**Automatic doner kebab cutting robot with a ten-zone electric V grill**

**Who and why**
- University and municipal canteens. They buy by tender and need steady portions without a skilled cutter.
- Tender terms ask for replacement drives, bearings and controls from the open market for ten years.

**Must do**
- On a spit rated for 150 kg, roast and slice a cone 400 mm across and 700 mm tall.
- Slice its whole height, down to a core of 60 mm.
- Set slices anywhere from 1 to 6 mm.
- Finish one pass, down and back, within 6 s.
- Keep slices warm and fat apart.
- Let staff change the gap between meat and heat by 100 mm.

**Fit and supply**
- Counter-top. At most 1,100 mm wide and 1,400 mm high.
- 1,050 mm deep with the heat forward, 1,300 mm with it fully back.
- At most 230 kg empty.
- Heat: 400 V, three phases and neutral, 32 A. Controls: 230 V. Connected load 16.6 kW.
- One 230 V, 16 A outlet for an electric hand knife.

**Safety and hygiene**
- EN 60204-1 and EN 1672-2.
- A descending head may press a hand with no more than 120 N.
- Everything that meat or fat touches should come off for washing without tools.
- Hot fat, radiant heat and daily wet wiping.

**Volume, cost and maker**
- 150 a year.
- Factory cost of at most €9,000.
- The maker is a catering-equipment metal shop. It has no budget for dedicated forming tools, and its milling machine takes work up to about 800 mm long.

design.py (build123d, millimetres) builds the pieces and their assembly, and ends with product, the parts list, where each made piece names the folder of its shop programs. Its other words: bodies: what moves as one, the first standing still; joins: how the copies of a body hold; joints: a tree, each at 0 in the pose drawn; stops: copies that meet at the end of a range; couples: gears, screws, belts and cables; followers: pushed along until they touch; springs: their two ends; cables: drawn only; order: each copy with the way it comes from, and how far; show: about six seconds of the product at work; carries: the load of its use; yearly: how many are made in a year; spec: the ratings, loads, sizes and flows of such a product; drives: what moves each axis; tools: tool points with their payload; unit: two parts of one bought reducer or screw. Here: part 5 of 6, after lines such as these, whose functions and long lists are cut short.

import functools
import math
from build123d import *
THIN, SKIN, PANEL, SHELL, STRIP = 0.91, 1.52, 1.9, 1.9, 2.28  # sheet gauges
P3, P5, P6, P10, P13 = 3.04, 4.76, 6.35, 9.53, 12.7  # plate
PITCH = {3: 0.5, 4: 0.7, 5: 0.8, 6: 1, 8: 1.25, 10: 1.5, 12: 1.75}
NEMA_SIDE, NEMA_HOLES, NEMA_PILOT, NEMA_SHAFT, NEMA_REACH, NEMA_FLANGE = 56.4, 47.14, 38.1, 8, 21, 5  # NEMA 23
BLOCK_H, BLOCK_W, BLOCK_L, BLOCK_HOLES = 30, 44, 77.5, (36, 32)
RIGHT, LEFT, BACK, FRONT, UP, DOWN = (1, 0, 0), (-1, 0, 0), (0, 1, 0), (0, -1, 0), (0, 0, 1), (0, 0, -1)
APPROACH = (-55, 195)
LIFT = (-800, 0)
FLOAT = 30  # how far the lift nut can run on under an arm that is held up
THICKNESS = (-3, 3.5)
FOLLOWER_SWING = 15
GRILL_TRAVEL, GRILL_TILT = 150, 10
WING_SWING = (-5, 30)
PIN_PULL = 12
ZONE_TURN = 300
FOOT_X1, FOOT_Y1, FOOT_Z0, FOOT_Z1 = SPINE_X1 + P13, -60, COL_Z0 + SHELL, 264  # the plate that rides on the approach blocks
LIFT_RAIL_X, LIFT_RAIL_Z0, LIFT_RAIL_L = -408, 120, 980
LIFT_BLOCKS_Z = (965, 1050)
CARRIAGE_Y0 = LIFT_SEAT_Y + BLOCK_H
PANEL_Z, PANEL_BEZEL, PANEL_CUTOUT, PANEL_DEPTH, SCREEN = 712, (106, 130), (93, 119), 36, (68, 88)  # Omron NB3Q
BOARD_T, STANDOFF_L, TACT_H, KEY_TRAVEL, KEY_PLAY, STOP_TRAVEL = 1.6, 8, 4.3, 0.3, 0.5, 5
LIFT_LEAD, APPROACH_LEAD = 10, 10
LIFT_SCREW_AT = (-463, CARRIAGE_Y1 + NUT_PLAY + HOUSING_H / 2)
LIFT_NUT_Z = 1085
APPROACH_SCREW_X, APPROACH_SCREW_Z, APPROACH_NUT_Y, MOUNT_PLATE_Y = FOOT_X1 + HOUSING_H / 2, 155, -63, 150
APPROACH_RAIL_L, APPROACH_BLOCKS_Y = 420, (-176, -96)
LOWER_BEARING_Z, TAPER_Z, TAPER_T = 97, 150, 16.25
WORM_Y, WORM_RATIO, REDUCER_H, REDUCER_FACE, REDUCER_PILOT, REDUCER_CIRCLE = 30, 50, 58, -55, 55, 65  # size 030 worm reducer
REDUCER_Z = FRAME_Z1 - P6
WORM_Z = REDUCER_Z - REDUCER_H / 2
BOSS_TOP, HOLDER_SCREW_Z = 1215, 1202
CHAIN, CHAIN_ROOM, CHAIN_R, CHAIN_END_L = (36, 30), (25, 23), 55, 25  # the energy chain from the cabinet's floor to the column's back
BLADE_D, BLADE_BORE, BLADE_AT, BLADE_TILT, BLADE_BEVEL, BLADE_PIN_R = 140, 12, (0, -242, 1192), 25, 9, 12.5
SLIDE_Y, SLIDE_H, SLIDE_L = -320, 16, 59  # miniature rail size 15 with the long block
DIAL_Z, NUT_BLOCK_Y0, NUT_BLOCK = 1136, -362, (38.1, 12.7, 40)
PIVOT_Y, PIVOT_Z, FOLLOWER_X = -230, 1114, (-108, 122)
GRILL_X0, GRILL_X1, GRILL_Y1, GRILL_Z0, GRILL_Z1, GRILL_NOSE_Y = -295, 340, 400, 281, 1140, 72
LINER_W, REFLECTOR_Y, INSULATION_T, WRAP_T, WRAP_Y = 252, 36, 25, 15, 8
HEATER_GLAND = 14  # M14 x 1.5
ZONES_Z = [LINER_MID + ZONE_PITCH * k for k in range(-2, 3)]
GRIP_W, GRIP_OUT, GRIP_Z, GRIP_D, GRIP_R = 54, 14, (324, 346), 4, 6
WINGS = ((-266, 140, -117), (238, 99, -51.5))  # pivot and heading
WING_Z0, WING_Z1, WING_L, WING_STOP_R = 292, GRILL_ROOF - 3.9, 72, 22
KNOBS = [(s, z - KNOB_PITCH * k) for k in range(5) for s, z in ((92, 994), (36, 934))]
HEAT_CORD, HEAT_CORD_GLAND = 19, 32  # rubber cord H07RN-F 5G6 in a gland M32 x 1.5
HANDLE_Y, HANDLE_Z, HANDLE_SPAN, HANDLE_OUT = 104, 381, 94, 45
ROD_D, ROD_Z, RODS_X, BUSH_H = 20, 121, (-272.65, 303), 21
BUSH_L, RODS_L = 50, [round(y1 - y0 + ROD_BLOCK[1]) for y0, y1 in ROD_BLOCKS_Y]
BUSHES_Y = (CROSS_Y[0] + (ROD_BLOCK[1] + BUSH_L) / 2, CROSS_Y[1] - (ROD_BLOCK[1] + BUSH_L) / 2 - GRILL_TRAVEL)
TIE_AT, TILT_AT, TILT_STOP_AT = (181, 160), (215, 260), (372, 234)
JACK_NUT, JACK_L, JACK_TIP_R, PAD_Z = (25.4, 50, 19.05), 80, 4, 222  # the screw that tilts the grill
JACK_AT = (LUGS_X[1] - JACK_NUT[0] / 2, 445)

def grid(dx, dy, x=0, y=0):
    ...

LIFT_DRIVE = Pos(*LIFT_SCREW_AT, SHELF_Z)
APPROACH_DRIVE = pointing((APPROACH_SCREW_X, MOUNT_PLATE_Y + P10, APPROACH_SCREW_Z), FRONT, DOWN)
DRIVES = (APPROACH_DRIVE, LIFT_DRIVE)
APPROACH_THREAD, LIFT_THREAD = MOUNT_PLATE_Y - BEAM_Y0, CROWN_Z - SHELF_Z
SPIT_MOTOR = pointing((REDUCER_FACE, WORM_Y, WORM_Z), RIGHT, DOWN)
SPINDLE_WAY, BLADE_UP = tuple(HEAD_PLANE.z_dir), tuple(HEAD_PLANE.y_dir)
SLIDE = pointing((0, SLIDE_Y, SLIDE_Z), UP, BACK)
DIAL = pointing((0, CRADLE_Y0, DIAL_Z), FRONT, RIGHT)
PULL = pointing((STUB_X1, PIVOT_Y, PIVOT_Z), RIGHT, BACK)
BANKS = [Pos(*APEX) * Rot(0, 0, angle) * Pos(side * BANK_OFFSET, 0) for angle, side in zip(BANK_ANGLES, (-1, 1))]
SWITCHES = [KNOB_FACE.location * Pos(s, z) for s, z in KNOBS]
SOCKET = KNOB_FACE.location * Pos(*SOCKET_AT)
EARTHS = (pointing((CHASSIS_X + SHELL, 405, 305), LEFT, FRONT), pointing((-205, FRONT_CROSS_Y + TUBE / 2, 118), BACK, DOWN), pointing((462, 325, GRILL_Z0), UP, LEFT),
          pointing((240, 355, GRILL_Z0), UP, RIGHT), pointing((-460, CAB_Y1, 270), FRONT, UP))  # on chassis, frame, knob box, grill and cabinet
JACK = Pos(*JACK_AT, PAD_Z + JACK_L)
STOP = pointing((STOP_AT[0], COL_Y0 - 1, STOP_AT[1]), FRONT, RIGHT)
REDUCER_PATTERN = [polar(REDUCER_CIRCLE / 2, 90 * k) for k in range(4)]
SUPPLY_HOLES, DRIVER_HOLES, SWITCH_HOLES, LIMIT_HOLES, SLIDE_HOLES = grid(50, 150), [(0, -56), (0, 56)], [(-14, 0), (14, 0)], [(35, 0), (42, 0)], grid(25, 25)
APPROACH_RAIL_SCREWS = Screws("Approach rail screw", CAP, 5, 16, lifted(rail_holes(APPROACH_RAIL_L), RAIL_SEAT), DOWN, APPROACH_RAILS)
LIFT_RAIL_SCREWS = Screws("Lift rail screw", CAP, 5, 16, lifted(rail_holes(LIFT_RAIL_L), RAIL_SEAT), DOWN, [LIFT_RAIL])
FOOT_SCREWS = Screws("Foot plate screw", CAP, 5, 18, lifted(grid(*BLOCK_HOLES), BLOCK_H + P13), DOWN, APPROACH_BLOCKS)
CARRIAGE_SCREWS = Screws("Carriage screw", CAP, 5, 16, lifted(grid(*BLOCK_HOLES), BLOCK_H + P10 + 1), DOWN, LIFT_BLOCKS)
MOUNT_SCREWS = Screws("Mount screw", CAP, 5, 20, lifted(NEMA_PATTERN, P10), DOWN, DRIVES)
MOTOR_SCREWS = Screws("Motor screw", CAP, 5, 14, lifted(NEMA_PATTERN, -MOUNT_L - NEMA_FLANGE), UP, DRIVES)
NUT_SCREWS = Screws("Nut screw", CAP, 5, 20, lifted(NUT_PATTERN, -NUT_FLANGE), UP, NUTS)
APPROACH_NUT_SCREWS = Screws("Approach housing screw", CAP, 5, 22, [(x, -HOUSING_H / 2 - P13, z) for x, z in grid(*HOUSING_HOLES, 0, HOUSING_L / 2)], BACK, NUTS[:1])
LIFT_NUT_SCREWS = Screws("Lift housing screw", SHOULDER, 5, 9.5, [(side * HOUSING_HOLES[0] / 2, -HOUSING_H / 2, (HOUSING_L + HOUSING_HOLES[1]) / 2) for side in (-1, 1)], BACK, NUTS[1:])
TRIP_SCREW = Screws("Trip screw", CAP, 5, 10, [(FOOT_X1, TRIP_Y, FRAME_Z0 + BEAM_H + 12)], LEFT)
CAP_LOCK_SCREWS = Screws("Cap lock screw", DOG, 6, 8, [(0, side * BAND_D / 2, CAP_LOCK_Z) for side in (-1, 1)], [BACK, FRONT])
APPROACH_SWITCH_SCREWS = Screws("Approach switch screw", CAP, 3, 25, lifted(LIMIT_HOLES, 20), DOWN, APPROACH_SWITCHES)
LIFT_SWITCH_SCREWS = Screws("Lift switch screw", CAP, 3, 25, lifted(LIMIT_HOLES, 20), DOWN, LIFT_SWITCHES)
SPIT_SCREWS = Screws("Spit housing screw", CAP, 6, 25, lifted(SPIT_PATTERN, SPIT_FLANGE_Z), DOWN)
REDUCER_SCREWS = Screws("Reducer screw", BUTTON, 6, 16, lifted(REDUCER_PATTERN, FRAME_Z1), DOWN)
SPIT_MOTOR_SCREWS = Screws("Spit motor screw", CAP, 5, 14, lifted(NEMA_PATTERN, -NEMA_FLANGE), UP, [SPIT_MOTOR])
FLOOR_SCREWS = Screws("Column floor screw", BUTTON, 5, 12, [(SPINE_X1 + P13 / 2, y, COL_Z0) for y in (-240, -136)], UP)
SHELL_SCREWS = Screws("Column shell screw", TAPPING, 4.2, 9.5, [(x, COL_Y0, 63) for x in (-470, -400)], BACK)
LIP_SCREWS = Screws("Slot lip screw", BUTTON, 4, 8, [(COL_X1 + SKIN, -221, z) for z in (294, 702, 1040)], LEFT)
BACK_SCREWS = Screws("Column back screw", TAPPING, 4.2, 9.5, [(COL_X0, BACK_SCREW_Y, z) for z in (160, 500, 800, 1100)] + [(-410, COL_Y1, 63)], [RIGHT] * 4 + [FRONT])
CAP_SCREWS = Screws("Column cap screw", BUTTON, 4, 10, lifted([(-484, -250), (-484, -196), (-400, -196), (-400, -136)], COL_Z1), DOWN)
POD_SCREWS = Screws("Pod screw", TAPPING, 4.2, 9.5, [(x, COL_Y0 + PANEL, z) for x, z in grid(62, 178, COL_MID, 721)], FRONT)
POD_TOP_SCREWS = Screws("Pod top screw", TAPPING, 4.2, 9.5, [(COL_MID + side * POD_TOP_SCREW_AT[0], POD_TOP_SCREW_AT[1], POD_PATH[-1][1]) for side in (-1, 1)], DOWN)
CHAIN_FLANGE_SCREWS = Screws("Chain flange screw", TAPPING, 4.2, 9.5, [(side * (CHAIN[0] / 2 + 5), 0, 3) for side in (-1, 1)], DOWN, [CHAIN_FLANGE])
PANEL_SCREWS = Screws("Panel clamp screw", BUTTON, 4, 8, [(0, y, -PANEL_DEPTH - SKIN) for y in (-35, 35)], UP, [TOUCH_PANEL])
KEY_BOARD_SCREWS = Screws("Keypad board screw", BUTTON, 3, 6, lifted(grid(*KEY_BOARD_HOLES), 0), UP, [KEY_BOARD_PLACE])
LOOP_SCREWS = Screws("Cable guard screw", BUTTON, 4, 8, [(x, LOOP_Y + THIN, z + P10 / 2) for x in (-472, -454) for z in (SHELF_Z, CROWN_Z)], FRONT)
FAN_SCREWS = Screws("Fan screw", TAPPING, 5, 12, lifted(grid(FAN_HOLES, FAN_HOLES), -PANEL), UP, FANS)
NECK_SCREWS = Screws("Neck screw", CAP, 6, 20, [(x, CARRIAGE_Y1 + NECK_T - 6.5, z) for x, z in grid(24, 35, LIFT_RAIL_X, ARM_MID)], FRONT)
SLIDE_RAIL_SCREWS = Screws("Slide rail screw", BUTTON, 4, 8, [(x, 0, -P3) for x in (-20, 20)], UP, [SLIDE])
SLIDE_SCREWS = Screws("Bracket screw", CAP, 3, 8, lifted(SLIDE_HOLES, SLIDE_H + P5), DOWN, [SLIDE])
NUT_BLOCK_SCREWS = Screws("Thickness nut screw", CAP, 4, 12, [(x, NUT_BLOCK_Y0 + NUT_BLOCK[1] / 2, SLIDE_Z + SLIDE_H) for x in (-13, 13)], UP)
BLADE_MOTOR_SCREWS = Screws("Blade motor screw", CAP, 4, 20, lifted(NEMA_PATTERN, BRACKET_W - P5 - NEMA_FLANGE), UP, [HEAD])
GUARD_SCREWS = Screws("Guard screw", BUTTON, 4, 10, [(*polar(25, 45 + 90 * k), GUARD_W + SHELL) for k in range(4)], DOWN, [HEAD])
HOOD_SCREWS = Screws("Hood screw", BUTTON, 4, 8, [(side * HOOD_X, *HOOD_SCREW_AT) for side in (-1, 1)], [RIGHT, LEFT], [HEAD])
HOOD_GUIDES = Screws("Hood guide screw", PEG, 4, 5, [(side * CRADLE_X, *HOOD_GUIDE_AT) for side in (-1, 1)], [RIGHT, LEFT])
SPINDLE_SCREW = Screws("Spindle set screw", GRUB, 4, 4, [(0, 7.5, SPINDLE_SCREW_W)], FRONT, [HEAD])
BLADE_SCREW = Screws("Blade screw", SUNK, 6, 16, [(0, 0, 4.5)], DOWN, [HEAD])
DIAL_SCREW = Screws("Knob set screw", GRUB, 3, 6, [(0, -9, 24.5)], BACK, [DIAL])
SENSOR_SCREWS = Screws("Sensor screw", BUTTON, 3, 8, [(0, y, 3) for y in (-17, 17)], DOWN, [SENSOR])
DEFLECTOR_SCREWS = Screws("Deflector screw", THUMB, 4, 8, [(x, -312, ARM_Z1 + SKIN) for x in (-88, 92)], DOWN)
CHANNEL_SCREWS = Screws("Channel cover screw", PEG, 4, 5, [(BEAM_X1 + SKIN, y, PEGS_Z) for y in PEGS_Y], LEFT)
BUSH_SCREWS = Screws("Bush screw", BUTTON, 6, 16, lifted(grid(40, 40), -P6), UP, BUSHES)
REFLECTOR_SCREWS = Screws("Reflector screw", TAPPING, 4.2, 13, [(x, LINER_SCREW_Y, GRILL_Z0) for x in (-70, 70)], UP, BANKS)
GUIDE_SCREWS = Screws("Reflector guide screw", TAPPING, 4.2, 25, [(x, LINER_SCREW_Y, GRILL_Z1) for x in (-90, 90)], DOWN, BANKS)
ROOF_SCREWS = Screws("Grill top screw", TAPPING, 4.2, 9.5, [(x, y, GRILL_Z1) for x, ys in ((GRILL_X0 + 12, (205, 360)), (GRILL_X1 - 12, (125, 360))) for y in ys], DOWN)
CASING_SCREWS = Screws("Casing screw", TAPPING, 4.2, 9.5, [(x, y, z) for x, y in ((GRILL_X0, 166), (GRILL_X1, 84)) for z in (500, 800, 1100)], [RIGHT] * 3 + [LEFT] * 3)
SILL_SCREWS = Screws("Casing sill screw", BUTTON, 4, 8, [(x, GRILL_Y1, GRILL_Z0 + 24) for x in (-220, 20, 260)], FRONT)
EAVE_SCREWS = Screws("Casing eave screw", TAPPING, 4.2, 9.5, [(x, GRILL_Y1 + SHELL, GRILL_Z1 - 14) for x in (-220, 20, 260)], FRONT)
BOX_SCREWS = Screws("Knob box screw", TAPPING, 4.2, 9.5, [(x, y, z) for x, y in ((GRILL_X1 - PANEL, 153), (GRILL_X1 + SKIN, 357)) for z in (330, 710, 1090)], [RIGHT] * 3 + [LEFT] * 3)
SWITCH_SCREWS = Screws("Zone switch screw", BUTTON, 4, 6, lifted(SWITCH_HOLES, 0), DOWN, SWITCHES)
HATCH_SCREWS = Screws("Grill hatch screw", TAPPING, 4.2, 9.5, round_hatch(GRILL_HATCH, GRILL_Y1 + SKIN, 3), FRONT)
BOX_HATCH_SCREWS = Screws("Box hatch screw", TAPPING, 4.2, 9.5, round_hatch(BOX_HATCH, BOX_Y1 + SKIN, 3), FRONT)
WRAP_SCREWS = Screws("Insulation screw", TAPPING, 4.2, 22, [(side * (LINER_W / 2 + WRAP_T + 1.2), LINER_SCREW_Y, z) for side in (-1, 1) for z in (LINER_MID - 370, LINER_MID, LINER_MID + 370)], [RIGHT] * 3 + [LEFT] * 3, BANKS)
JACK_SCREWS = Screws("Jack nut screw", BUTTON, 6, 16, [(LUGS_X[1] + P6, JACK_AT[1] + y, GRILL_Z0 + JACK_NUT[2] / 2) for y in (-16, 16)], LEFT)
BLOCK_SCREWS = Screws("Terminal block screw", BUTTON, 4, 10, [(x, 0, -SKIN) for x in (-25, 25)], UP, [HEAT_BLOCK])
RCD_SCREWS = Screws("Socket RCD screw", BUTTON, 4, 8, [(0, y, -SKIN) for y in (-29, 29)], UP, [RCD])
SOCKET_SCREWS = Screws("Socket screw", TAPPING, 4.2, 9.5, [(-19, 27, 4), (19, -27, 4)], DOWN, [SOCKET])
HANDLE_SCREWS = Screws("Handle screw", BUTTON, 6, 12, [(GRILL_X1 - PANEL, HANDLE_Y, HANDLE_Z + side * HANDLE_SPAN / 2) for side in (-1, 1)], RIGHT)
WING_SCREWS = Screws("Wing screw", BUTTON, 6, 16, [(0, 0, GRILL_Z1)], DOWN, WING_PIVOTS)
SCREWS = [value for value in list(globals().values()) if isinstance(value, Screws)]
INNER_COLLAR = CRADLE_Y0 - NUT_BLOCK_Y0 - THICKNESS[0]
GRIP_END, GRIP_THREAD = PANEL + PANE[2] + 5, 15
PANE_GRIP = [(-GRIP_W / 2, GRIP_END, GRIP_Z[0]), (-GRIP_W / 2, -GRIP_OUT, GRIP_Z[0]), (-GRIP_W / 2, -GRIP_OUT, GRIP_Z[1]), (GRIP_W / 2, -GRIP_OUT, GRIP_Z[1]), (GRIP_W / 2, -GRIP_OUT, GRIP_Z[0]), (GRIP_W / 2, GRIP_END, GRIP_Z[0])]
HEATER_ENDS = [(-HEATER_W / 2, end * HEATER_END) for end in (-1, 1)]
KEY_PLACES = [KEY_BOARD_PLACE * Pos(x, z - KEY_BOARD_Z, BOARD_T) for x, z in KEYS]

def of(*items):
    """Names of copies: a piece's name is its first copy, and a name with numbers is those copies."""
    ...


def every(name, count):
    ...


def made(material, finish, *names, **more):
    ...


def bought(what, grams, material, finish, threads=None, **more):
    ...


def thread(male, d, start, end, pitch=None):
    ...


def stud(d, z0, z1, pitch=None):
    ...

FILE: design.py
def tapped(d, points, z0, z1, pitch=None):
    return [thread(False, d, (x, y, z0), (x, y, z1), pitch) for x, y in points]


def pair(what, finish, material="bearing steel 100Cr6", **parts):
    """The parts of one bought unit, by their grams."""
    return {name.replace("_", " "): bought(what, grams, material, finish) for name, grams in parts.items()}


def joined(how, first, *others):
    return [[of(first)[0], other, how] for other in of(*others)]


def paired(how, firsts, seconds):
    return [[a, b, how] for a, b in zip(of(firsts), of(seconds))]


def put(way, travel, *items, **more):
    return {"put": of(*items), "from": list(way), "travel": travel, **more}


def start(*items):
    return {"put": of(*items)}


def along(moves, *items, **more):
    return {"put": of(*items), "path": [list(move) for move in moves], **more}


def group(name, *steps):
    return {"group": name, "steps": list(steps)}


def way_of(place, local=UP):
    return tuple(round(v, 5) + 0.0 for v in (place * Pos(*local)).position - place.position)


def against(way):
    return tuple(-v + 0.0 for v in way)


def point(place, *local):
    return [round(v, 2) for v in (place * Pos(*local)).position]


STEEL, BRIGHT, CENTRE = "stainless steel 304", "stainless steel", [(0, 0)]

APPROACH_GUIDE, LIFT_GUIDE = (f"profile rail and carriage 20, standard, {length} long, 17.8 kN" for length in (APPROACH_RAIL_L, LIFT_RAIL_L))
MINI_GUIDE = "profile rail and carriage miniature 15, long block, 57 N m in pitch, stainless, tapped from below, 80 long"
REDUCER = "worm gearbox reducer size 030, 50:1, 17 N m, hollow output 14, NEMA 23 input with clamp hub"
STEPPER = "closed-loop NEMA 23 stepper motor with encoder, {} N m, {} A"
SERVO = "NEMA 23 servo motor 48 V 200 W, 0.64 N m, 3000 rpm, with encoder and 24 V power-off brake"
BRUSHLESS = "brushless motor 48 V 100 W, 0.32 N m, 3000 rpm, with Hall sensors, NEMA 23 flange"
APPROACH_BALL_SCREW, LIFT_BALL_SCREW = f"ball screw and nut 16 x {APPROACH_LEAD}, thread {APPROACH_THREAD:.0f} long", f"ball screw and nut 16 x {LIFT_LEAD}, thread {LIFT_THREAD:.0f} long"
STOP_BUTTON = "emergency stop button for a 22 mm hole, 38 mm head, twist release, 2 NC contacts 24 V"
ZONE_SWITCH = "cooker energy regulator 230 V 13 A, two poles, detented at off, shaft 6 with flat"
ANGLE_SENSOR = "Hall angle sensor 5 V with return spring and lever, stainless shaft in two ball bearings, IP67"
TOUCH = "touch panel 3.5 inch, 24 V 5 W, RS-485"
FOOT, FAN = "stainless levelling foot M12 x 50 with rigid 50 mm base, 450 kg", "axial fan 60 x 60 x 15, 24 V 2 W, 28 m3/h"
BLOCK_THREADS = tapped(5, grid(*BLOCK_HOLES), BLOCK_H, BLOCK_H - 6)

PIECES = {
    **made(STEEL, BRIGHT, "Lower beam", "Upper beam", "Front post", "Middle post", "Mount plate", "Cross tube", "Front tube", "Side rail", "Rail cap", "Bearer", "Spit deck", "Reducer plate", "Tray stand", "Warmer strap", "Earth tab", "Lock plate", "Rod block",
           "Top post", "Post cap", "Top arm", "Holder boss", "Beam cap", "Beam cover", "Channel cover", "Front tray", "Fascia", "Tray back", "Tray runner", "Lock block", "Meat pan", "Pan end", "Strainer", "Drip tray", "Drip lip",
           "Tray collar", "Lid", "Spit foot", "Foot disc", "Spit bar", "Spit tip", "Meat plate", "Spine", "Foot plate", "Lift shelf", "Crown plate", "Cable guard", "Column floor", "Column shell", "Slot lip", "Column back",
           "Column cap", "Pod", "Pod hanger", "Pod side", "Panel clamp", "Lift carriage", "Neck", "Arm root", "Arm shell", "Arm floor", "Sensor plate", "Cradle", "Head stub", "Pin plate", "Pin sleeve", "Pin spring",
           "Follower", "Follower ear", "Deflector", "Tall cheek", "Short cheek", "Motor bracket", "Blade guard", "Blade cover", "Hood", "Hood lug", "Hood end", "Cabinet", "Cabinet door", "Cabinet roof", "Cabinet floor",
           "Left side", "Right side", "Jack pad", "Carriage tie", "Lock lug", "Lock bar", "Grill floor", "Left lug", "Right lug", "Grill front", "Pane channel", "Grill casing", "Grill hatch", "Heat shield",
           "Grill top", "Wing", "Wing pin", "Knob box", "Box top", "Box floor", "Box hatch"),
    **made(STEEL, BRIGHT, "Pane grip", threads=[thread(True, GRIP_D, end, (end[0], GRIP_END - GRIP_THREAD, end[2])) for end in (PANE_GRIP[0], PANE_GRIP[-1])]),
    **made(STEEL, BRIGHT, "Foot pad", threads=tapped(12, CENTRE, -P13, 0)),
    **made("stainless steel 303", BRIGHT, "Spit shaft", "Coupling cap", "Spit holder", "Pull pin", "Thickness knob", "Spindle", "Blade clamp"),
    **made("stainless steel 303", BRIGHT, "Thickness screw", threads=stud(6, -31, INNER_COLLAR - 2)),
    **made("brass C360", "brass", "Thickness nut", threads=[thread(False, 6, (0, NUT_BLOCK_Y0, DIAL_Z), (0, NUT_BLOCK_Y0 + NUT_BLOCK[1], DIAL_Z))]),
    **made("brass C360", "brass", "Jack nut", threads=tapped(10, [JACK_AT], GRILL_Z0, GRILL_Z0 + JACK_NUT[2])),
    **made("stainless steel 420", BRIGHT, "Blade", "Coupling body", "Foot seat"),
    **made("aluminium 6061-T6", "aluminium", "Motor mount", "Nut housing", "Spit housing", "Spindle housing"),
    **made("galvanised steel DX51D", "zinc steel", "Chassis", "Supply carrier"),
    **made(STEEL, "blackened steel", "Reflector"),
    **made("rubber EPDM", "black rubber", "Slot strip", "Post seal"),
    **made("acrylic", "light grey plastic", "Keypad plate"),
    **made("FR4", "green", "Keypad board", "Control board"),
    **{f"{colour} key": {"folder": "key", "material": "acetal (POM)", "finish": f"{colour.lower()} plastic"} for colour in ("Red", "Yellow", "Green", "Brown", "Orange")},
    **{screws.name: {"bought": screws.bought, "finish": BRIGHT} for screws in SCREWS},
    "Fan screw": bought("self-tapping fan screw 5 x 12, pan head", 2, STEEL, BRIGHT, stud(5, 0, -12, -2)),
    "Lift housing screw": bought("stainless shoulder screw 6.5 x 10, M5, ISO 7379", 6.5, STEEL, BRIGHT, stud(5, 0, -LIFT_NUT_SCREWS.length)),
    **{screws.name: bought("stainless low-head shoulder screw 5 x 2.5, M4 x 5", 1.8, STEEL, BRIGHT, stud(4, 0, -screws.length)) for screws in (CHANNEL_SCREWS, HOOD_GUIDES)},
    "Cap lock screw": bought("stainless set screw with dog point ISO 4028 M6 x 8", 1, STEEL, BRIGHT, stud(6, 0, -5)),
    **{name: {"bought": size} for name, size in {
        "Foot nut": "ISO4035 M12", "Earth nut": "ISO4032 M4", "Grip nut": "ISO4032 M4", "Tilt pin nut": "ISO4032 M8", "Wing screw nut": "ISO4035 M6", "Wave washer": "DIN137 M6", "Carriage washer": "ISO7089 M5",
        "Control standoff": "STANDOFF M3x8", "Drive ball": "BALL 12", "Centre ball": "BALL 8"}.items()},
    # Clinch parts for stainless sheet are the hardened stainless kind
    **{name: {"bought": size, "material": "stainless steel 420", "finish": BRIGHT} for name, size in (("Earth stud", "STUD M4x12"), ("Keypad standoff", "STANDOFF M3x8"), ("Clinch nut", "CLINCH M4"))},
    **{name: bought(f"slotted spring pin ISO 8752 {d} x {length}, stainless", round(0.0037 * d * d * length, 1), "stainless spring steel 301", BRIGHT)
       for name, d, length in (("Coupling pin", 6, 40), ("Neck pin", 5, 20), ("Follower stop", 4, 16), ("Blade pin", 3, 8))},
    "Wing nut": bought("all-metal self-locking nut ISO 7042 M6, stainless", 2.8, STEEL, BRIGHT, tapped(6, CENTRE, 0, 6)),
    "Heater nut": bought("stainless heater gland nut M14 x 1.5, 19 across flats, 4 high", 5, STEEL, BRIGHT, tapped(HEATER_GLAND, CENTRE, 0, 4, 1.5)),
    "Drag screw": bought("stainless set screw with nylon tip M4 x 10", 0.7, STEEL, BRIGHT, stud(4, 1, 10)),
    "Mica washer": bought("mica washer 4.2 x 9 x 0.5", 0.1, "mica", "grey"),
    "Insulation washer": bought("stainless penny washer M4, 16 x 1.2", 1.8, STEEL, BRIGHT),
    **{name: bought(f"panel fuse holder 250 V 30 A, thread M12 x 1, with ceramic fuse 6.3 x 32, {amps} A", 9, "bakelite", "black plastic", stud(12, 0, -12, 1))
       for name, amps in (("Fuse holder", 20), ("Socket fuse holder", 16))},
    "Fuse holder nut": bought("hex lock nut M12 x 1, 15 across flats, 2.5 high", 1.7, "brass", "nickel", tapped(12, CENTRE, 0, 2.5, 1)),
    **{f"{name} bearing {ring}": {"bought": f"BEARING {size}"} for name, size in (("Spit", 6205), ("Fixed", 6001), ("End", 608), ("Spindle", 6002)) for ring in ("inner", "outer")},
    **pair("tapered roller bearing ISO 355 30205 (25 x 52 x 16.25), cup and cone", "ground steel", Taper_cup=50, Taper_cone=100),
    "Spit circlip": bought("shaft circlip DIN 471 25 x 1.2, groove 23.9 x 1.3", 1.8, "spring steel", "blackened steel", flexible=True),
    "Spindle circlip": bought("shaft circlip DIN 471 15 x 1, groove 14.3 x 1.1", 0.7, "spring steel", "blackened steel", flexible=True),
    "Coupling circlip": bought("shaft circlip DIN 471 12 x 1, groove 11.5 x 1.1, stainless", 0.5, "stainless spring steel 301", BRIGHT, flexible=True),
    "Spit seal": bought("rotary shaft seal 35 x 52 x 7, type AS, FKM", 18, "rubber FKM", "black rubber"),
    "Spindle seal": bought("rotary shaft seal 20 x 35 x 7, type AS, FKM", 9, "rubber FKM", "black rubber"),
    "Shaft key": bought("round-ended key 5 x 5 x 25 to DIN 6885", 5, "steel C45", "bright steel"),
    "Foot stud": bought(FOOT, 72, STEEL, BRIGHT, stud(12, 0, 50)),
    "Foot base": bought(FOOT, 14, "PA6", "#d9531e plastic"),
    "Bumper": bought("self-adhesive rubber bumper 16 x 14", 3, "rubber", "black rubber"),
    "Buffer": bought("polyurethane stop buffer 20 x 18, stud M6", 12, "TPU", "yellow plastic", stud(6, 0, -10)),
    "Lock knob": bought("star grip 25 with stud M6 x 16", 12, "PA6-GF30", "black plastic", stud(6, 0, -16)),
    "Jack screw": bought("stainless star grip 50 with stud M10 x 80, rounded end", 190, STEEL, BRIGHT, stud(10, 0, JACK_TIP_R - JACK_L)),
    "Holder screw": bought("wing screw M8 x 16, DIN 316, stainless", 26, STEEL, BRIGHT, stud(8, 0, -16)),
    **{name: bought("knurled thumb screw M4 x 8, with collar, head 16 x 9.5", 8, STEEL, BRIGHT, stud(4, 0, -8)) for name in ("Cover screw", "Deflector screw", "Tray screw")},
    "Tilt pin": bought("shoulder screw 10 x 10, M8, ISO 7379", 21, STEEL, BRIGHT, stud(8, 0, -13)),
    "Ball knob": bought("ball knob with brass insert DIN 319 E25, M6", 13, "bakelite", "dark grey plastic", tapped(6, CENTRE, 0, 12)),
    "Handle": bought("bridge handle, 94 between M6 inserts", 60, "PA6-GF30", "black plastic", tapped(6, [(-HANDLE_SPAN / 2, 0), (HANDLE_SPAN / 2, 0)], 0, 13)),
    "Approach rail": bought(APPROACH_GUIDE, 930, "bearing steel 100Cr6", "ground steel"),
    "Approach block": bought(APPROACH_GUIDE, 300, "bearing steel 100Cr6", "ground steel", BLOCK_THREADS),
    "Lift rail": bought(LIFT_GUIDE, 2165, "bearing steel 100Cr6", "ground steel"),
    "Lift block": bought(LIFT_GUIDE, 300, "bearing steel 100Cr6", "ground steel", BLOCK_THREADS),
    "Slide rail": bought(MINI_GUIDE, 85, "stainless steel 420", "ground steel", tapped(4, [(-20, 0), (20, 0)], 0, 7)),
    "Slide block": bought(MINI_GUIDE, 92, "stainless steel 420", "ground steel", tapped(3, SLIDE_HOLES, SLIDE_H, SLIDE_H - 4)),
    **{name: bought(f"hardened, ground and hard-chromed linear shaft 20 h6, {length} long", round(2.47 * length), "hardened shaft steel", "chrome") for name, length in zip(("Left rod", "Right rod"), RODS_L)},
    "Bush": bought("housed linear ball bush 20, block 54 x 50 x 41, 882 N running, 1370 N at rest", 255, "aluminium 6061-T6", "aluminium", tapped(6, grid(40, 40), 0, 12)),
    "Approach screw": bought(APPROACH_BALL_SCREW, 660, "bearing steel 100Cr6", "bright steel", stud(12, -36, -16, 1)),
    "Approach nut": bought(APPROACH_BALL_SCREW, 241, "bearing steel 100Cr6", "grey steel"),
    "Lift screw": bought(LIFT_BALL_SCREW, 1350, "bearing steel 100Cr6", "blackened steel", stud(12, -36, -16, 1)),
    "Lift nut": bought(LIFT_BALL_SCREW, 241, "bearing steel 100Cr6", "grey steel"),
    "Bearing nut": bought("bearing lock nut M12 x 1 with collar", 10, "steel C45", "blackened steel", tapped(12, CENTRE, -29, -16, 1)),
    "Shaft coupling": bought("clamp bellows coupling 25 x 30, bores 8 and 10, 2 N m, 4 at peak", 32, "aluminium 6061-T6", "aluminium"),
    **pair(STEPPER.format(0.6, 2), "black paint", "steel", Approach_motor=480, Approach_rotor=170),
    **pair(STEPPER.format(1.9, 4), "black paint", "steel", Spit_motor=950, Spit_rotor=230),
    **pair(SERVO, "black paint", "steel", Lift_motor=1300, Lift_rotor=230),
    **pair(BRUSHLESS, "black paint", "steel", Blade_motor=480, Blade_rotor=200),
    "Reducer case": bought(REDUCER, 850, "aluminium A380", "aluminium", tapped(6, REDUCER_PATTERN, REDUCER_Z, REDUCER_Z - 11)
                           + [thread(False, 5, (REDUCER_FACE, y, z), (REDUCER_FACE + 11, y, z)) for y, z in grid(NEMA_HOLES, NEMA_HOLES, WORM_Y, WORM_Z)]),
    "Worm wheel": bought(REDUCER, 300, "phosphor bronze", "bronze"),
    "Worm": bought(REDUCER, 90, "case-hardening steel 16MnCr5", "ground steel"),
    "Limit switch": bought("inductive proximity switch 24 V PNP, normally closed, 4 mm range on any metal, with foot", 35, "PBT-GF30", "dark grey plastic"),
    "Touch panel": bought(TOUCH, 290, "PC-ABS", "#2b2b2b plastic", tapped(4, [(0, -35), (0, 35)], -PANEL_DEPTH, 7.5 - PANEL_DEPTH)),
    "Screen": bought(TOUCH, 20, "glass", "#7d858c plastic"),
    **pair("sealed surface-mount tact switch, 6 mm square, 4.3 high, 2.6 N", "black plastic", "PA6", Tact_switch=0.25, Tact_stem=0.05),
    "Stop body": bought(STOP_BUTTON, 14, "PA6", "black plastic", stud(22, -11, 0, 1.5)),
    "Stop head": bought(STOP_BUTTON, 14, "PA6", "red plastic"),
    "Stop nut": bought(STOP_BUTTON, 4, "PA6", "grey plastic", tapped(22, CENTRE, 0, 6, 1.5)),
    "Stop contacts": bought(STOP_BUTTON, 28, "PA6", "grey plastic"),
    "Stop legend": bought("legend plate for 22 mm control gear, yellow", 2, "PC", "yellow plastic"),
    "Reset button": bought("stainless piezo push button 24 V, normally open, M22 x 1, IP69K", 30, STEEL, BRIGHT, stud(22, 0, -17, 1)),
    "Reset nut": bought("hex lock nut M22 x 1, 25 across flats, 3 high", 4, "brass", "nickel", tapped(22, CENTRE, 0, 3, 1)),
    **{name: bought(f"{kind} end bracket with strain relief for an enclosed energy chain, 25 x 23 inside, radius {CHAIN_R}", 14, "PA6-GF30", "black plastic") for name, kind in (("Chain flange", "flanged"), ("Chain foot", "footed"))},
    "Vent plug": bought("drain and vent plug M20 x 1.5", 7, "PA6", "grey plastic", stud(20, 0, -9, 1.5)),
    "Vent nut": bought("gland lock nut M20 x 1.5", 5, "brass", "nickel", tapped(20, CENTRE, 0, 4, 1.5)),
    "Gland": bought("brass cable gland M25 x 1.5, cable 10 to 17 mm, IP68", 73, "brass", "nickel", stud(25, 0, -8, 1.5)),
    "Gland nut": bought("gland lock nut M25 x 1.5", 7, "brass", "nickel", tapped(25, CENTRE, 0, 3.5, 1.5)),
    "Heater cord gland": bought("brass cable gland M32 x 1.5, cable 14 to 21 mm, IP68", 130, "brass", "nickel", stud(HEAT_CORD_GLAND, 0, -8, 1.5)),
    "Heater cord gland nut": bought("gland lock nut M32 x 1.5", 8, "brass", "nickel", tapped(HEAT_CORD_GLAND, CENTRE, 0, 4, 1.5)),
    "Grommet": bought("silicone grommet for a 25 mm hole, 25 x 20, 2 mm panel", 2, "silicone", "black rubber"),
    "Hood gasket": bought("self-adhesive food-grade silicone strip 5 x 1.5, 250 long", 2, "silicone", "black rubber"),
    "Cradle grommet": bought("silicone grommet for a 16 mm hole, 13 bore, 3 mm panel", 0.6, "silicone", "black rubber"),
    "Cable bush": bought("silicone cable bush for a 17 mm hole, 15 bore", 0.5, "silicone", "black rubber"),
    "Earth washer": bought("serrated lock washer DIN 6798 A M4, 4.3 x 8 x 0.5, stainless", 0.15, "stainless spring steel 301", BRIGHT),
    "Earth tag": bought("crimp ring tongue M4 for 1.5 to 6 mm2", 2, "copper", "tin"),
    "Holder bush": bought("PTFE-lined wrapped bronze bush 12 x 14 x 20, 250 C", 7, "phosphor bronze", "bronze"),
    "Fan frame": bought(FAN, 25, "PBT-GF30", "black plastic"),
    "Fan rotor": bought(FAN, 17, "PBT-GF30", "dark grey plastic"),
    "Logic supply": bought("enclosed power supply 230 V to 24 V 200 W, 8.8 A, 215 x 115 x 30", 660, "aluminium 5052-H32", "aluminium", tapped(4, SUPPLY_HOLES, 0, 5)),
    "Drive supply": bought("enclosed power supply 230 V to 48 V 600 W, 12.5 A, 25 A for 5 s, 225 x 124 x 41", 950, "aluminium 5052-H32", "aluminium", tapped(4, SUPPLY_HOLES, 0, 5)),
    "Stepper driver": bought("closed-loop stepper driver 48 V, 7 A peak, step and direction", 280, "aluminium 6063-T6", "black paint"),
    "Servo driver": bought("servo driver 48 V, 18 A peak, step and direction, with brake resistor", 320, "aluminium 6063-T6", "black paint"),
    "Blade driver": bought("brushless motor driver 48 V, 8 A peak, with 24 V logic supply and brake input", 260, "aluminium 6063-T6", "black paint"),
    "DIN rail": bought("top hat rail EN 60715 35 x 7.5, 280 long", 90, "galvanised steel DX51D", "zinc steel"),
    "Contactor": bought("contactor 25 A DC-1, three poles and two mirror contacts, 24 V coil, rail clip", 320, "PA6", "grey plastic"),
    "Safety relay": bought("slim safety relay 24 V, two channels, monitored reset and feedback loop, 2 NO, 18 wide, rail clip", 180, "PA6", "yellow plastic"),
    "Breaker": bought("circuit breaker 230 V C10 with 30 mA residual current trip, two poles, rail clip", 210, "PA6", "white plastic"),
    "Terminal row": bought("row of twelve 4 mm2 terminals with end stops, three earthed through the rail and four with 24 V fuses, rail clip", 150, "PA6", "grey plastic"),
    **pair(ANGLE_SENSOR, "black plastic", "PBT-GF30", Sensor_body=25, Sensor_rotor=6),
    "Cover switch": bought("sealed coded magnetic safety switch 24 V, two channels", 6, "ABS", "grey plastic"),
    "Cover magnet": bought("sealed coded magnet for a safety switch", 6, "ABS", "grey plastic"),
    "Pan warmer": bought("heating plate 230 V 150 W with thermostat and thermal fuse, potted, IP65", 900, "aluminium 6061-T6", "aluminium"),
    "Heater": bought("tubular grill heater 230 V 1600 W, sheath 8.5, six rows, two M14 x 1.5 glands", 390, "stainless steel 321", "#e8232b paint",
                     [thread(True, HEATER_GLAND, (x, REFLECTOR_Y, z), (x, REFLECTOR_Y + 10, z), 1.5) for x, z in HEATER_ENDS]),
    "Insulation": bought("silicate fibre blanket 25 thick, 128 kg/m3, 1200 C, cut and punched to size", 900, "mineral wool", "white"),
    "Pane": bought("glass-ceramic pane 238 x 816 x 4, edges ground, two holes", 2000, "glass", "clear"),
    "Zone switch": bought(ZONE_SWITCH, 70, "bakelite", "white plastic", tapped(4, SWITCH_HOLES, -SKIN, -SKIN - 6)),
    "Zone shaft": bought(ZONE_SWITCH, 7, "steel", "zinc steel"),
    "Zone knob": bought("cooker control knob 58 for a 6 mm shaft with flat", 32, "PBT-GF30", "#1f1f22 plastic"),
    "Heater terminals": bought("porcelain terminal block, five poles, 400 V 41 A, with jumper bars", 160, "ceramic", "white", tapped(4, [(-25, 0), (25, 0)], 0, 10)),
    "Socket RCD": bought("panel residual current device 230 V 16 A 30 mA, two poles, with test and reset keys", 110, "PA6", "white plastic", tapped(4, [(0, -29), (0, 29)], 0, 8)),
    "Socket": bought("panel socket 230 V 16 A with hinged lid, IP54", 60, "PA6", "#26262a plastic"),
}

ARM = of("Lift carriage", "Neck", "Arm root", "Arm shell", "Arm floor", "Sensor plate", "Cradle", "Head stub", "Pin plate", "Pin sleeve", "Pin spring", "Sensor body", "Follower stop", "Deflector", "Tall cheek",
         "Short cheek", "Cable bush", "Cradle grommet", "Clinch nut-3", ("Neck pin", 1, 2), every("Carriage washer", 8), "Slide rail", ("Lift block", 1, 2), HOOD_GUIDES, CARRIAGE_SCREWS, NECK_SCREWS, SLIDE_RAIL_SCREWS, SENSOR_SCREWS, DEFLECTOR_SCREWS)
KEY_CAPS = of("Red key", "Yellow key", "Green key", "Brown key", ("Orange key", 1, 2))
BODIES = {
    "base": of("Lower beam"),
    "approach rotor": of("Approach screw", "Approach rotor", "Shaft coupling-1", "Bearing nut-1", ("Fixed bearing inner", 1, 2), "End bearing inner-1"),
    "column": of("Spine", "Foot plate", "Lift shelf", "Crown plate", "Cable guard", LOOP_SCREWS, "Buffer", "Column floor", "Vent plug", "Vent nut", "Column shell", "Slot lip", "Column back", "Slot strip", "Column cap", "Pod", "Pod hanger", ("Pod side", 1, 2),
                 "Touch panel", "Screen", "Panel clamp", "Keypad plate", "Keypad board", every("Tact switch", 6), every("Keypad standoff", 4), "Stop legend", "Stop body", "Stop nut", "Stop contacts", "Reset button", "Reset nut",
                 "Fan frame-1", "Fan rotor-1", "Grommet-6", "Chain flange", every("Approach block", 4), "Approach nut", "Nut housing-1", "Lift rail", "Motor mount-2", ("Fixed bearing outer", 3, 4), "End bearing outer-2", "Lift motor",
                 ("Limit switch", 3, 4), NUT_SCREWS.names[:4], MOUNT_SCREWS.names[4:], MOTOR_SCREWS.names[4:], FAN_SCREWS.names[:4], APPROACH_NUT_SCREWS, FOOT_SCREWS, LIFT_RAIL_SCREWS, LIFT_SWITCH_SCREWS,
                 FLOOR_SCREWS, SHELL_SCREWS, LIP_SCREWS, BACK_SCREWS, CAP_SCREWS, POD_SCREWS, POD_TOP_SCREWS, PANEL_SCREWS, KEY_BOARD_SCREWS, TRIP_SCREW, CHAIN_FLANGE_SCREWS),
    "lift rotor": of("Lift screw", "Lift rotor", "Shaft coupling-2", "Bearing nut-2", ("Fixed bearing inner", 3, 4), "End bearing inner-2"),
    "lift nut": of("Lift nut", "Nut housing-2", NUT_SCREWS.names[4:], LIFT_NUT_SCREWS),
    "arm": ARM,
    "dial": of("Thickness screw", "Thickness knob", DIAL_SCREW),
    "cutter": of("Slide block", "Motor bracket", "Thickness nut", "Drag screw", ("Clinch nut", 1, 2), "Blade motor", "Spindle housing", ("Spindle bearing outer", 1, 2), "Spindle seal", "Blade guard", "Cover switch", "Blade cover", "Cover magnet",
                 ("Cover screw", 1, 2), "Hood", "Hood end", ("Hood lug", 1, 2), "Hood gasket", SLIDE_SCREWS, NUT_BLOCK_SCREWS, BLADE_MOTOR_SCREWS, GUARD_SCREWS, HOOD_SCREWS),
    "blade": of("Spindle", "Blade rotor", ("Spindle bearing inner", 1, 2), "Spindle circlip", "Blade pin", "Blade", "Blade clamp", SPINDLE_SCREW, BLADE_SCREW),
    "follower": of("Follower", ("Follower ear", 1, 2), "Sensor rotor"),
    "pull pin": of("Pull pin", "Ball knob"),
    "spit": of("Spit shaft", "Taper cone", "Spit bearing inner", "Spit circlip", "Shaft key", "Worm wheel", "Coupling body", "Coupling pin", "Coupling cap", "Coupling circlip", ("Drive ball", 1, 2), "Centre ball",
               CAP_LOCK_SCREWS, "Spit foot", "Foot seat", "Foot disc", "Spit bar", "Spit tip", "Meat plate"),
    "spit rotor": of("Worm", "Spit rotor"),
    "holder": of("Spit holder", "Holder bush"),
    "grill carriage": of("Left side", "Right side", "Jack pad", "Carriage tie", "Lock lug", "Lock bar", every("Bush", 4), BUSH_SCREWS),
    "grill": of("Grill floor", "Left lug", "Right lug", every("Tilt pin", 3), every("Tilt pin nut", 3), "Jack nut", JACK_SCREWS, "Grill front", every("Pane channel", 4), ("Pane grip", 1, 2), ("Pane", 1, 2),
                every("Mica washer", 8), every("Grip nut", 8), ("Reflector", 1, 2), ("Insulation", 1, 2), every("Insulation washer", 12), WRAP_SCREWS, every("Heater", 10), every("Heater nut", 20),
                "Grill casing", "Grill hatch", HATCH_SCREWS, "Heat shield", ("Earth stud", 3, 4), ("Earth tag", 3, 4), ("Earth washer", 3, 4), ("Earth nut", 3, 4), every("Grommet", 5), "Grill top", "Handle",
                every("Wing pin", 4), ("Wing screw nut", 1, 2), ("Wave washer", 1, 2), ("Wing nut", 1, 2), "Box hatch", BOX_HATCH_SCREWS, every("Fuse holder", 5), "Socket fuse holder", every("Fuse holder nut", 6),
                "Knob box", "Box top", "Box floor", every("Zone switch", 10), "Socket", "Heater terminals", BLOCK_SCREWS, "Heater cord gland", "Heater cord gland nut", REFLECTOR_SCREWS, ROOF_SCREWS, CASING_SCREWS, SILL_SCREWS, EAVE_SCREWS, BOX_SCREWS, SWITCH_SCREWS,
                "Socket RCD", RCD_SCREWS, GUIDE_SCREWS, SOCKET_SCREWS, HANDLE_SCREWS, WING_SCREWS),
    "jack": of("Jack screw"),
    "stop button": of("Stop head"),
    **{f"key {k}": [name, f"Tact stem-{k}"] for k, name in enumerate(KEY_CAPS, 1)},
    "left wing": of("Wing-1"),
    "right wing": of("Wing-2"),
    **{f"knob {k}": of(f"Zone shaft-{k}", f"Zone knob-{k}") for k in range(1, len(KNOBS) + 1)},
}

JOINS = [
    *joined("weld", "Lower beam", "Front post", "Middle post", "Mount plate", ("Cross tube", 1, 2), "Front tube", "Top post", ("Foot pad", 3, 4)),
    *joined("weld", "Upper beam", "Front post", "Middle post", "Mount plate", "Top post"),
    *joined("weld", "Side rail", ("Cross tube", 1, 2), ("Rail cap", 1, 2), ("Rod block", 3, 4), "Lock plate"),
    *joined("weld", "Cross tube-1", ("Bearer", 1, 2), "Spit deck", "Rod block-1", "Foot pad-1"),
    *joined("weld", "Cross tube-2", "Tray stand", "Rod block-2", "Foot pad-2"),
    *joined("weld", "Front tube", ("Bearer", 1, 2), "Spit deck", "Foot pad-5", "Earth tab"),
    *joined("weld", "Bearer-1", ("Warmer strap", 1, 2)), *joined("weld", "Bearer-2", ("Warmer strap", 1, 2)),
    *joined("weld", "Top post", "Post cap"), *joined("weld", "Top arm", "Holder boss"),
    *joined("weld", "Front tray", "Fascia", "Tray back", ("Tray runner", 1, 2)), *joined("glue", "Front tray", ("Bumper", 1, 2)), *joined("glue", "Pan warmer", ("Warmer strap", 1, 2)),
    *joined("weld", "Drip tray", "Tray collar", "Drip lip"), *joined("weld", "Meat pan", ("Pan end", 1, 2)), *joined("rests", "Channel cover", CHANNEL_SCREWS, "Beam cap"),
    *joined("rests", "Meat pan", "Front tray"), *joined("rests", "Strainer", "Meat pan"), *joined("rests", "Drip tray", "Tray back", "Tray stand"),
    *joined("rests", "Lid-1", "Meat pan", "Drip lip"), *joined("rests", "Lid-2", "Meat pan", "Drip lip"),
    *joined("press", "Spit housing", "Taper cup", "Spit bearing outer", "Spit seal"), *joined("press", "Spit shaft", "Taper cone", "Spit bearing inner", "Coupling pin"),
    *joined("press", "Coupling body", "Coupling pin", "Centre ball"), *joined("press", "Spit foot", "Foot seat"), *joined("clamp", "Worm", "Spit rotor"),
    *joined("weld", "Spit foot", "Foot disc", "Spit bar"), *joined("weld", "Spit bar", "Spit tip"), *joined("rests", "Foot seat", ("Drive ball", 1, 2)), *joined("rests", "Meat plate", "Foot disc"),
    *joined("press", "Approach screw", "End bearing inner-1"), *joined("press", "Lift screw", "End bearing inner-2"),  # the outer rings slide in their seats, so the screws can grow
    *joined("press", "Motor mount-1", ("Fixed bearing outer", 1, 2)), *joined("press", "Motor mount-2", ("Fixed bearing outer", 3, 4)),
    *joined("clamp", "Shaft coupling-1", "Approach screw", "Approach rotor"), *joined("clamp", "Shaft coupling-2", "Lift screw", "Lift rotor"),
    *joined("weld", "Spine", "Foot plate", "Lift shelf", "Crown plate"), *joined("weld", "Pod", ("Pod side", 1, 2)), *joined("glue", "Touch panel", "Screen"),
    *joined("glue", "Column shell", "Keypad plate"), *joined("solder", "Keypad board", every("Tact switch", 6)), *joined("glue", "Column back", "Slot strip"),
    *joined("weld", "Arm root", "Neck", "Arm shell", "Arm floor"), *joined("weld", "Arm shell", "Arm floor", "Sensor plate", "Cradle"), *joined("weld", "Head stub", "Cradle", "Pin plate"),
    *joined("weld", "Pin plate", "Pin sleeve"), *joined("press", "Sensor plate", "Follower stop"), *joined("weld", "Deflector", "Tall cheek", "Short cheek"),
    *joined("press", "Spindle housing", ("Spindle bearing outer", 1, 2), "Spindle seal"), *joined("press", "Spindle", ("Spindle bearing inner", 1, 2), "Blade pin"),
    *joined("weld", "Follower", ("Follower ear", 1, 2)), *joined("weld", "Blade guard", ("Hood lug", 1, 2)),
    *joined("weld", "Hood", "Hood end"), *joined("glue", "Blade guard", "Cover switch", "Hood gasket"), *joined("glue", "Blade cover", "Cover magnet"),
    *joined("weld", "Cabinet", "Cabinet roof"), *joined("glue", "Cabinet roof", "Post seal"), *joined("clamp", "DIN rail", ("Contactor", 1, 2), "Safety relay", "Breaker", "Terminal row"),
    *joined("weld", "Carriage tie", "Left side", "Right side"), *joined("weld", "Right side", "Lock lug", "Jack pad"), *joined("weld", "Lock lug", "Lock bar"),
    *joined("weld", "Grill floor", "Left lug", "Right lug", "Grill front", every("Wing pin", 4)),
    *joined("weld", "Grill front", every("Pane channel", 4)), *joined("weld", "Knob box", "Box top", "Box floor"), *joined("weld", "Grill hatch", "Heat shield"),
    *joined("press", "Spit holder", "Holder bush"), *joined("press", "Arm root", "Cable bush"), *joined("press", "Neck", ("Neck pin", 1, 2)), *joined("press", "Lift carriage", ("Neck pin", 1, 2)),
    *joined("rests", "Pane-1", "Grill floor"), *joined("rests", "Pane-2", "Grill floor"),
    # Studs, standoffs and nuts in sheet are clinched: the sheet flows into a groove under their heads
    *paired("press", every("Earth stud", 5), ["Chassis-1", "Earth tab-1", "Box floor-1", "Grill floor-1", "Cabinet-1"]),
    *joined("press", "Column shell", every("Keypad standoff", 4)), *joined("press", "Chassis", every("Control standoff", 4)),
    *joined("press", "Blade guard", ("Clinch nut", 1, 2)), *joined("press", "Arm shell", "Clinch nut-3"),
    *paired("press", every("Zone knob", 10), every("Zone shaft", 10)),  # a steel spring in each knob grips the shaft's flat
]


def joint(name, kind, on, at, axis, span=None, moves=None, **more):
    return {"name": name, "type": kind, "on": on, "moves": moves or name, "at": list(at), "axis": list(axis), **({"range": list(span)} if span else {}), **more}

JOINTS = [
    joint("approach", "slide", "base", (FOOT_X1, sum(APPROACH_BLOCKS_Y) / 2, APPROACH_SCREW_Z), BACK, APPROACH, "column"),
    joint("approach rotor", "hinge", "base", point(APPROACH_DRIVE, 0, 0, 0), FRONT),
    joint("lift", "slide", "column", (*LIFT_SCREW_AT, LIFT_NUT_Z), UP, LIFT, "lift nut"),  # the whole stroke is for parking the head low; over the meat plate the controller ends it 140 sooner
    joint("float", "slide", "lift nut", (LIFT_RAIL_X, CARRIAGE_Y0, sum(LIFT_BLOCKS_Z) / 2), UP, (0, FLOAT), "arm", after={"lift": -100}, holds_by="load"),  # what the head comes down on holds it up; otherwise it hangs
    joint("lift rotor", "hinge", "column", point(LIFT_DRIVE, 0, 0, 0), DOWN),
    joint("dial", "hinge", "arm", point(DIAL, 0, 0, 0), FRONT, [360 * mm / PITCH[6] for mm in THICKNESS], holds_by=of("Drag screw", "Thickness screw")),
    joint("thickness", "slide", "arm", point(SLIDE, 0, 0, SLIDE_H), BACK, THICKNESS, "cutter"),
    joint("blade", "hinge", "cutter", BLADE_AT, SPINDLE_WAY),
    joint("follower", "hinge", "arm", (0, PIVOT_Y, PIVOT_Z), RIGHT, (-FOLLOWER_SWING, FOLLOWER_SWING), holds_by="load"),  # the sensor's own spring presses it on the meat
    joint("pull pin", "slide", "arm", point(PULL, 0, 0, 0), RIGHT, (0, PIN_PULL)),
    joint("spit", "hinge", "base", (0, 0, TAPER_Z), UP),
    joint("spit rotor", "hinge", "base", point(SPIT_MOTOR, 0, 0, 0), RIGHT),
    joint("holder", "slide", "base", (0, 0, BOSS_TOP), UP, (0, 100), comes_out=True, holds_by=of("Holder screw", "Spit holder")),
    joint("grill slide", "slide", "base", (RODS_X[1], BUSHES_Y[0], ROD_Z), BACK, (0, GRILL_TRAVEL), "grill carriage", holds_by=of("Lock knob", "Lock bar")),
    joint("grill tilt", "hinge", "grill carriage", (0, *TILT_AT), LEFT, (0, GRILL_TILT), "grill"),
    joint("jack", "screw", "grill", point(JACK, 0, 0, 0), UP, (0, 360 * JACK_L / PITCH[10]), pitch=PITCH[10], comes_out=True),  # the grill leans on it with 180 to 370 N; 27 turns give the whole tilt
    *[joint(name, "hinge", "grill", (*WINGS[side][:2], WING_Z0), way, WING_SWING, holds_by=of(f"Wave washer-{side + 1}", f"Wing-{side + 1}")) for side, (name, way) in enumerate((("left wing", UP), ("right wing", DOWN)))],
    joint("stop button", "slide", "column", point(STOP, 0, 0, 0), BACK, (0, STOP_TRAVEL), holds_by=of("Stop head", "Stop body")),
    *[joint(f"key {k}", "slide", "column", point(place, 0, 0, TACT_H), BACK, (-KEY_PLAY, KEY_TRAVEL), holds_by="hand") for k, place in enumerate(KEY_PLACES, 1)],  # the play lies between key and stem, and the switch springs back
    *[joint(f"knob {k}", "hinge", "grill", point(place, 0, 0, 0), way_of(place, DOWN), (0, ZONE_TURN), holds_by=of(f"Zone shaft-{k}", f"Zone switch-{k}")) for k, place in enumerate(SWITCHES, 1)],
]
STOPS = [{"joint": name, "at": at, "between": of(*between)} for name, at, *between in (
    ("thickness", THICKNESS[0], "Thickness nut", "Thickness screw"), ("thickness", THICKNESS[1], "Hood end", "Thickness screw"),
    *[("follower", end * FOLLOWER_SWING, "Follower ear", "Follower stop") for end in (-1, 1)],
    ("lift", LIFT[0], "Arm root", "Buffer"), *[("float", at, "Lift carriage", "Lift housing screw") for at in (0, FLOAT)],
    ("pull pin", 0, "Ball knob", "Pin sleeve"), ("pull pin", PIN_PULL, "Pull pin", "Pin sleeve"), ("holder", 0, "Spit holder", "Holder boss"),
    ("grill slide", 0, "Bush-1", "Rod block-1"), ("grill slide", GRILL_TRAVEL, "Bush-2", "Rod block-2"),
    *[("stop button", at, "Stop head", "Stop body") for at in (0, STOP_TRAVEL)],
    *[stop for k, name in enumerate(KEY_CAPS, 1) for stop in ((f"key {k}", -KEY_PLAY, name, "Column shell"), (f"key {k}", KEY_TRAVEL, f"Tact stem-{k}", f"Tact switch-{k}"))],
    *[("grill tilt", at, "Tilt pin-3", "Right side") for at in (0, GRILL_TILT)],
    *[(name, at, f"Wing-{k}", f"Wing pin-{k + 2}") for k, name in ((1, "left wing"), (2, "right wing")) for at in WING_SWING])]


def drive_steps(k, name):
    """A ball screw with its nut, mount and motor, built on the bench. The end bearing is pressed on first, while the screw's other end is bare."""
    out, back = way_of(DRIVES[k]), way_of(DRIVES[k], DOWN)
    screw = group(f"{name.lower()} screw", start(f"{name} screw", f"{name} nut"), put(out, 20, f"End bearing inner-{k + 1}", f"End bearing outer-{k + 1}"))
    drive = group(f"{name.lower()} drive", start(f"Motor mount-{k + 1}"), *[put(out, 20, f"Fixed bearing inner-{2 * k + j}", f"Fixed bearing outer-{2 * k + j}") for j in (1, 2)],
                  put(out, 60, f"@{name.lower()} screw"), put(back, 65, f"Bearing nut-{k + 1}"), put(back, 45, f"Shaft coupling-{k + 1}"), put(back, 30, f"{name} motor", f"{name} rotor"),
                  *MOTOR_SCREWS.steps(k), put(out, 230, f"Nut housing-{k + 1}"), *NUT_SCREWS.steps(k))
    return [screw, drive]


def bank_steps(k):
    front, back, zones = way_of(BANKS[k], FRONT), way_of(BANKS[k], BACK), len(ZONES_Z)
    washers = [put(way_of(BANKS[k], way), 10, every("Insulation washer", 6 * k + 3 * j)[-3:]) for j, way in ((1, LEFT), (2, RIGHT))]
    return group(f"bank {k + 1}", start(f"Reflector-{k + 1}"), put(front, 70, every("Heater", zones * (k + 1))[-zones:]), put(back, 45, every("Heater nut", 2 * zones * (k + 1))[-2 * zones:]),
                 put(back, 75, f"Insulation-{k + 1}"), *washers, *WRAP_SCREWS.steps(k))


def grip_steps(k):
    front, back, legs = way_of(BANKS[k], FRONT), way_of(BANKS[k], BACK), (4 * k + 1, 4 * k + 3)
    return [group(f"grip {k + 1}", start(f"Pane grip-{k + 1}"), put(back, 16, ("Grip nut", *legs)), put(back, 16, ("Mica washer", *legs))), put(front, 25, f"@grip {k + 1}"),
            *[put(back, 10, (name, *[leg + 1 for leg in legs])) for name in ("Mica washer", "Grip nut")]]


def earth_steps(k):
    out = way_of(EARTHS[k])
    return [put(against(out), 16, f"Earth stud-{k + 1}"), *[put(out, 16, f"Earth {name}-{k + 1}") for name in ("tag", "washer", "nut")]]


def fan_steps(k):
    return [put(FRONT, 30, f"Fan frame-{k + 1}", f"Fan rotor-{k + 1}"), *FAN_SCREWS.steps(k)]


MOTOR_WAY, KNOB_WAY = against(SPINDLE_WAY), way_of(SOCKET)
ORDER = [
    start("Lower beam"), put(UP, 20, "Front post", "Middle post", "Mount plate"), put(UP, 20, "Upper beam"), put(RIGHT, 20, ("Cross tube", 1, 2), "Front tube"), put(RIGHT, 20, "Side rail"), put(RIGHT, 20, "Lock plate"),
    put(FRONT, 20, "Rail cap-1"), put(BACK, 20, "Rail cap-2"), put(UP, 170, ("Bearer", 1, 2), "Spit deck", "Tray stand", every("Rod block", 4)), put(LEFT, 30, "Top post"), put(UP, 20, "Post cap"),
    put(UP, 20, ("Warmer strap", 1, 2)), group("earth tab", start("Earth tab"), *earth_steps(1)[:1]), put(BACK, 20, "@earth tab"), *earth_steps(1)[1:],
    put(DOWN, 20, every("Foot pad", 5)),
    *[group(f"foot {k}", start(f"Foot stud-{k}", f"Foot base-{k}"), put(UP, 40, f"Foot nut-{k}")) for k in range(1, 6)], *[put(DOWN, 35, f"@foot {k}") for k in range(1, 6)],
    group("spit bearing", start("Spit housing"), put(UP, 40, "Taper cup", "Taper cone"), put(UP, 160, "Spit shaft"), put(DOWN, 85, "Spit bearing inner", "Spit bearing outer"), put(DOWN, 70, "Spit circlip"),
          put(UP, 40, "Spit seal"), put(RIGHT, 40, "Shaft key")),
    put(UP, 230, "@spit bearing"),
    group("spit drive", start("Reducer case", "Worm wheel", "Worm"), put(LEFT, 30, "Spit motor", "Spit rotor"), *SPIT_MOTOR_SCREWS.steps(), put(UP, 10, "Reducer plate"), *REDUCER_SCREWS.steps()),
    put(DOWN, 100, "@spit drive"), *SPIT_SCREWS.steps(),
    put(UP, 70, "Coupling body"), put(RIGHT, 50, "Coupling pin"), put(UP, 30, ("Drive ball", 1, 2), "Centre ball"), put(UP, 45, "Coupling cap"), put(UP, 25, "Coupling circlip"), *CAP_LOCK_SCREWS.steps(),
    put(LEFT, 60, ("Approach rail", 1, 2)), *APPROACH_RAIL_SCREWS.steps(), along([(0, 0, 8), (-60, 0, 0)], ("Limit switch", 1, 2)), *APPROACH_SWITCH_SCREWS.steps(),
    put(FRONT, 230, ("Approach block", 2, 4)), put(FRONT, 150, ("Approach block", 1, 3)),
    *drive_steps(0, "Approach"), along([(0, 9, 0), (-90, 0, 0)], "@approach drive"), *MOUNT_SCREWS.steps(0),
    group("spine", start("Spine"), put(RIGHT, 20, "Foot plate"), put(LEFT, 20, "Lift shelf"), put(UP, 20, "Crown plate"), put(UP, 20, "Buffer"), put(LEFT, 30, ("Limit switch", 3, 4)), *LIFT_SWITCH_SCREWS.steps(), *TRIP_SCREW.steps()),
    put(LEFT, 60, "@spine"), *FOOT_SCREWS.steps(), *APPROACH_NUT_SCREWS.steps(),
    put(BACK, 160, "Lift rail"), *LIFT_RAIL_SCREWS.steps(), along([(0, 0, -972), (0, 150, 0)], "Lift block-2"), along([(0, 0, -887), (0, 150, 0)], "Lift block-1"),
    *drive_steps(1, "Lift"), along([(0, 0, -12), (-90, 0, 0)], "@lift drive"), *MOUNT_SCREWS.steps(1),
    put(RIGHT, 130, "Lift carriage"), put(BACK, 10, every("Carriage washer", 8)), *CARRIAGE_SCREWS.steps(), *LIFT_NUT_SCREWS.steps(travel=25),
    group("column floor", start("Column floor"), put(DOWN, 15, "Vent plug"), put(UP, 30, "Vent nut")), put(DOWN, 35, "@column floor"), *FLOOR_SCREWS.steps(),
    group("keypad", start("Keypad board"), *[put(FRONT, 10, f"Tact switch-{k}", f"Tact stem-{k}") for k in range(1, 7)]),
    group("pod", start("Pod"), put(LEFT, 10, "Pod side-1"), put(RIGHT, 10, "Pod side-2"), put(FRONT, 45, "Touch panel", "Screen"), put(BACK, 60, "Panel clamp"), *PANEL_SCREWS.steps(),
          put(BACK, 30, "Pod hanger"), *POD_TOP_SCREWS.steps()),
    group("column front", start("Column shell"), put(FRONT, 15, every("Keypad standoff", 4)), put(FRONT, 10, "Keypad plate"), put(BACK, 180, KEY_CAPS), put(BACK, 180, "@keypad"), *KEY_BOARD_SCREWS.steps(),
          put(FRONT, 10, "Grommet-6"), put(FRONT, 20, "@pod"), *POD_SCREWS.steps(), put(FRONT, 10, "Stop legend"), put(FRONT, 25, "Stop body", "Stop head"), put(BACK, 180, "Stop nut"), put(BACK, 180, "Stop contacts"),
          put(LEFT, 25, "Reset button"), along([(20, 0, 0), (0, 130, 0)], "Reset nut")),
    put(FRONT, 190, "@column front"), *SHELL_SCREWS.steps(), put(RIGHT, 60, "Slot lip"), *LIP_SCREWS.steps(),
    group("spindle unit", start("Spindle housing"), put(SPINDLE_WAY, 25, "Spindle bearing inner-1", "Spindle bearing outer-1"), put(SPINDLE_WAY, 15, "Spindle seal"),
          put(SPINDLE_WAY, 50, "Spindle"),  # a tube through the empty rear seat backs the front bearing's inner ring
          put(MOTOR_WAY, 30, "Spindle bearing inner-2", "Spindle bearing outer-2"),  # a flat sleeve presses both rings, with spindle and housing on a stepped anvil
          put(MOTOR_WAY, 20, "Spindle circlip"), put(SPINDLE_WAY, 15, "Blade pin")),
    group("blade guard", start("Blade guard"), put(MOTOR_WAY, 40, ("Hood lug", 1, 2)), put(MOTOR_WAY, 40, "Hood gasket"), put(LEFT, 10, "Clinch nut-1"), put(RIGHT, 10, "Clinch nut-2")),
    group("follower", start("Follower"), put(LEFT, 10, "Follower ear-1"), put(RIGHT, 10, "Follower ear-2")),
    group("cutter", start("Motor bracket"), put(DOWN, 20, "Slide rail", "Slide block"), *SLIDE_SCREWS.steps(), put(SPINDLE_WAY, 20, "@spindle unit"),
          along([tuple(23 * Vector(MOTOR_WAY)), tuple(100 * Vector(BLADE_UP))], "Blade motor", "Blade rotor"), *BLADE_MOTOR_SCREWS.steps(travel=72), *SPINDLE_SCREW.steps(),
          put(FRONT, 30, "Thickness nut"), *NUT_BLOCK_SCREWS.steps(), put(FRONT, 30, "Thickness screw"), put(RIGHT, 20, "Drag screw"), put(SPINDLE_WAY, 40, "@blade guard"), *GUARD_SCREWS.steps(), put(SPINDLE_WAY, 20, "Cover switch")),
    group("hood", start("Hood"), put(FRONT, 10, "Hood end")),
    group("blade cover", start("Blade cover"), put(MOTOR_WAY, 40, "Cover magnet")),
    group("deflector", start("Deflector"), put(RIGHT, 10, "Tall cheek"), put(LEFT, 10, "Short cheek")),
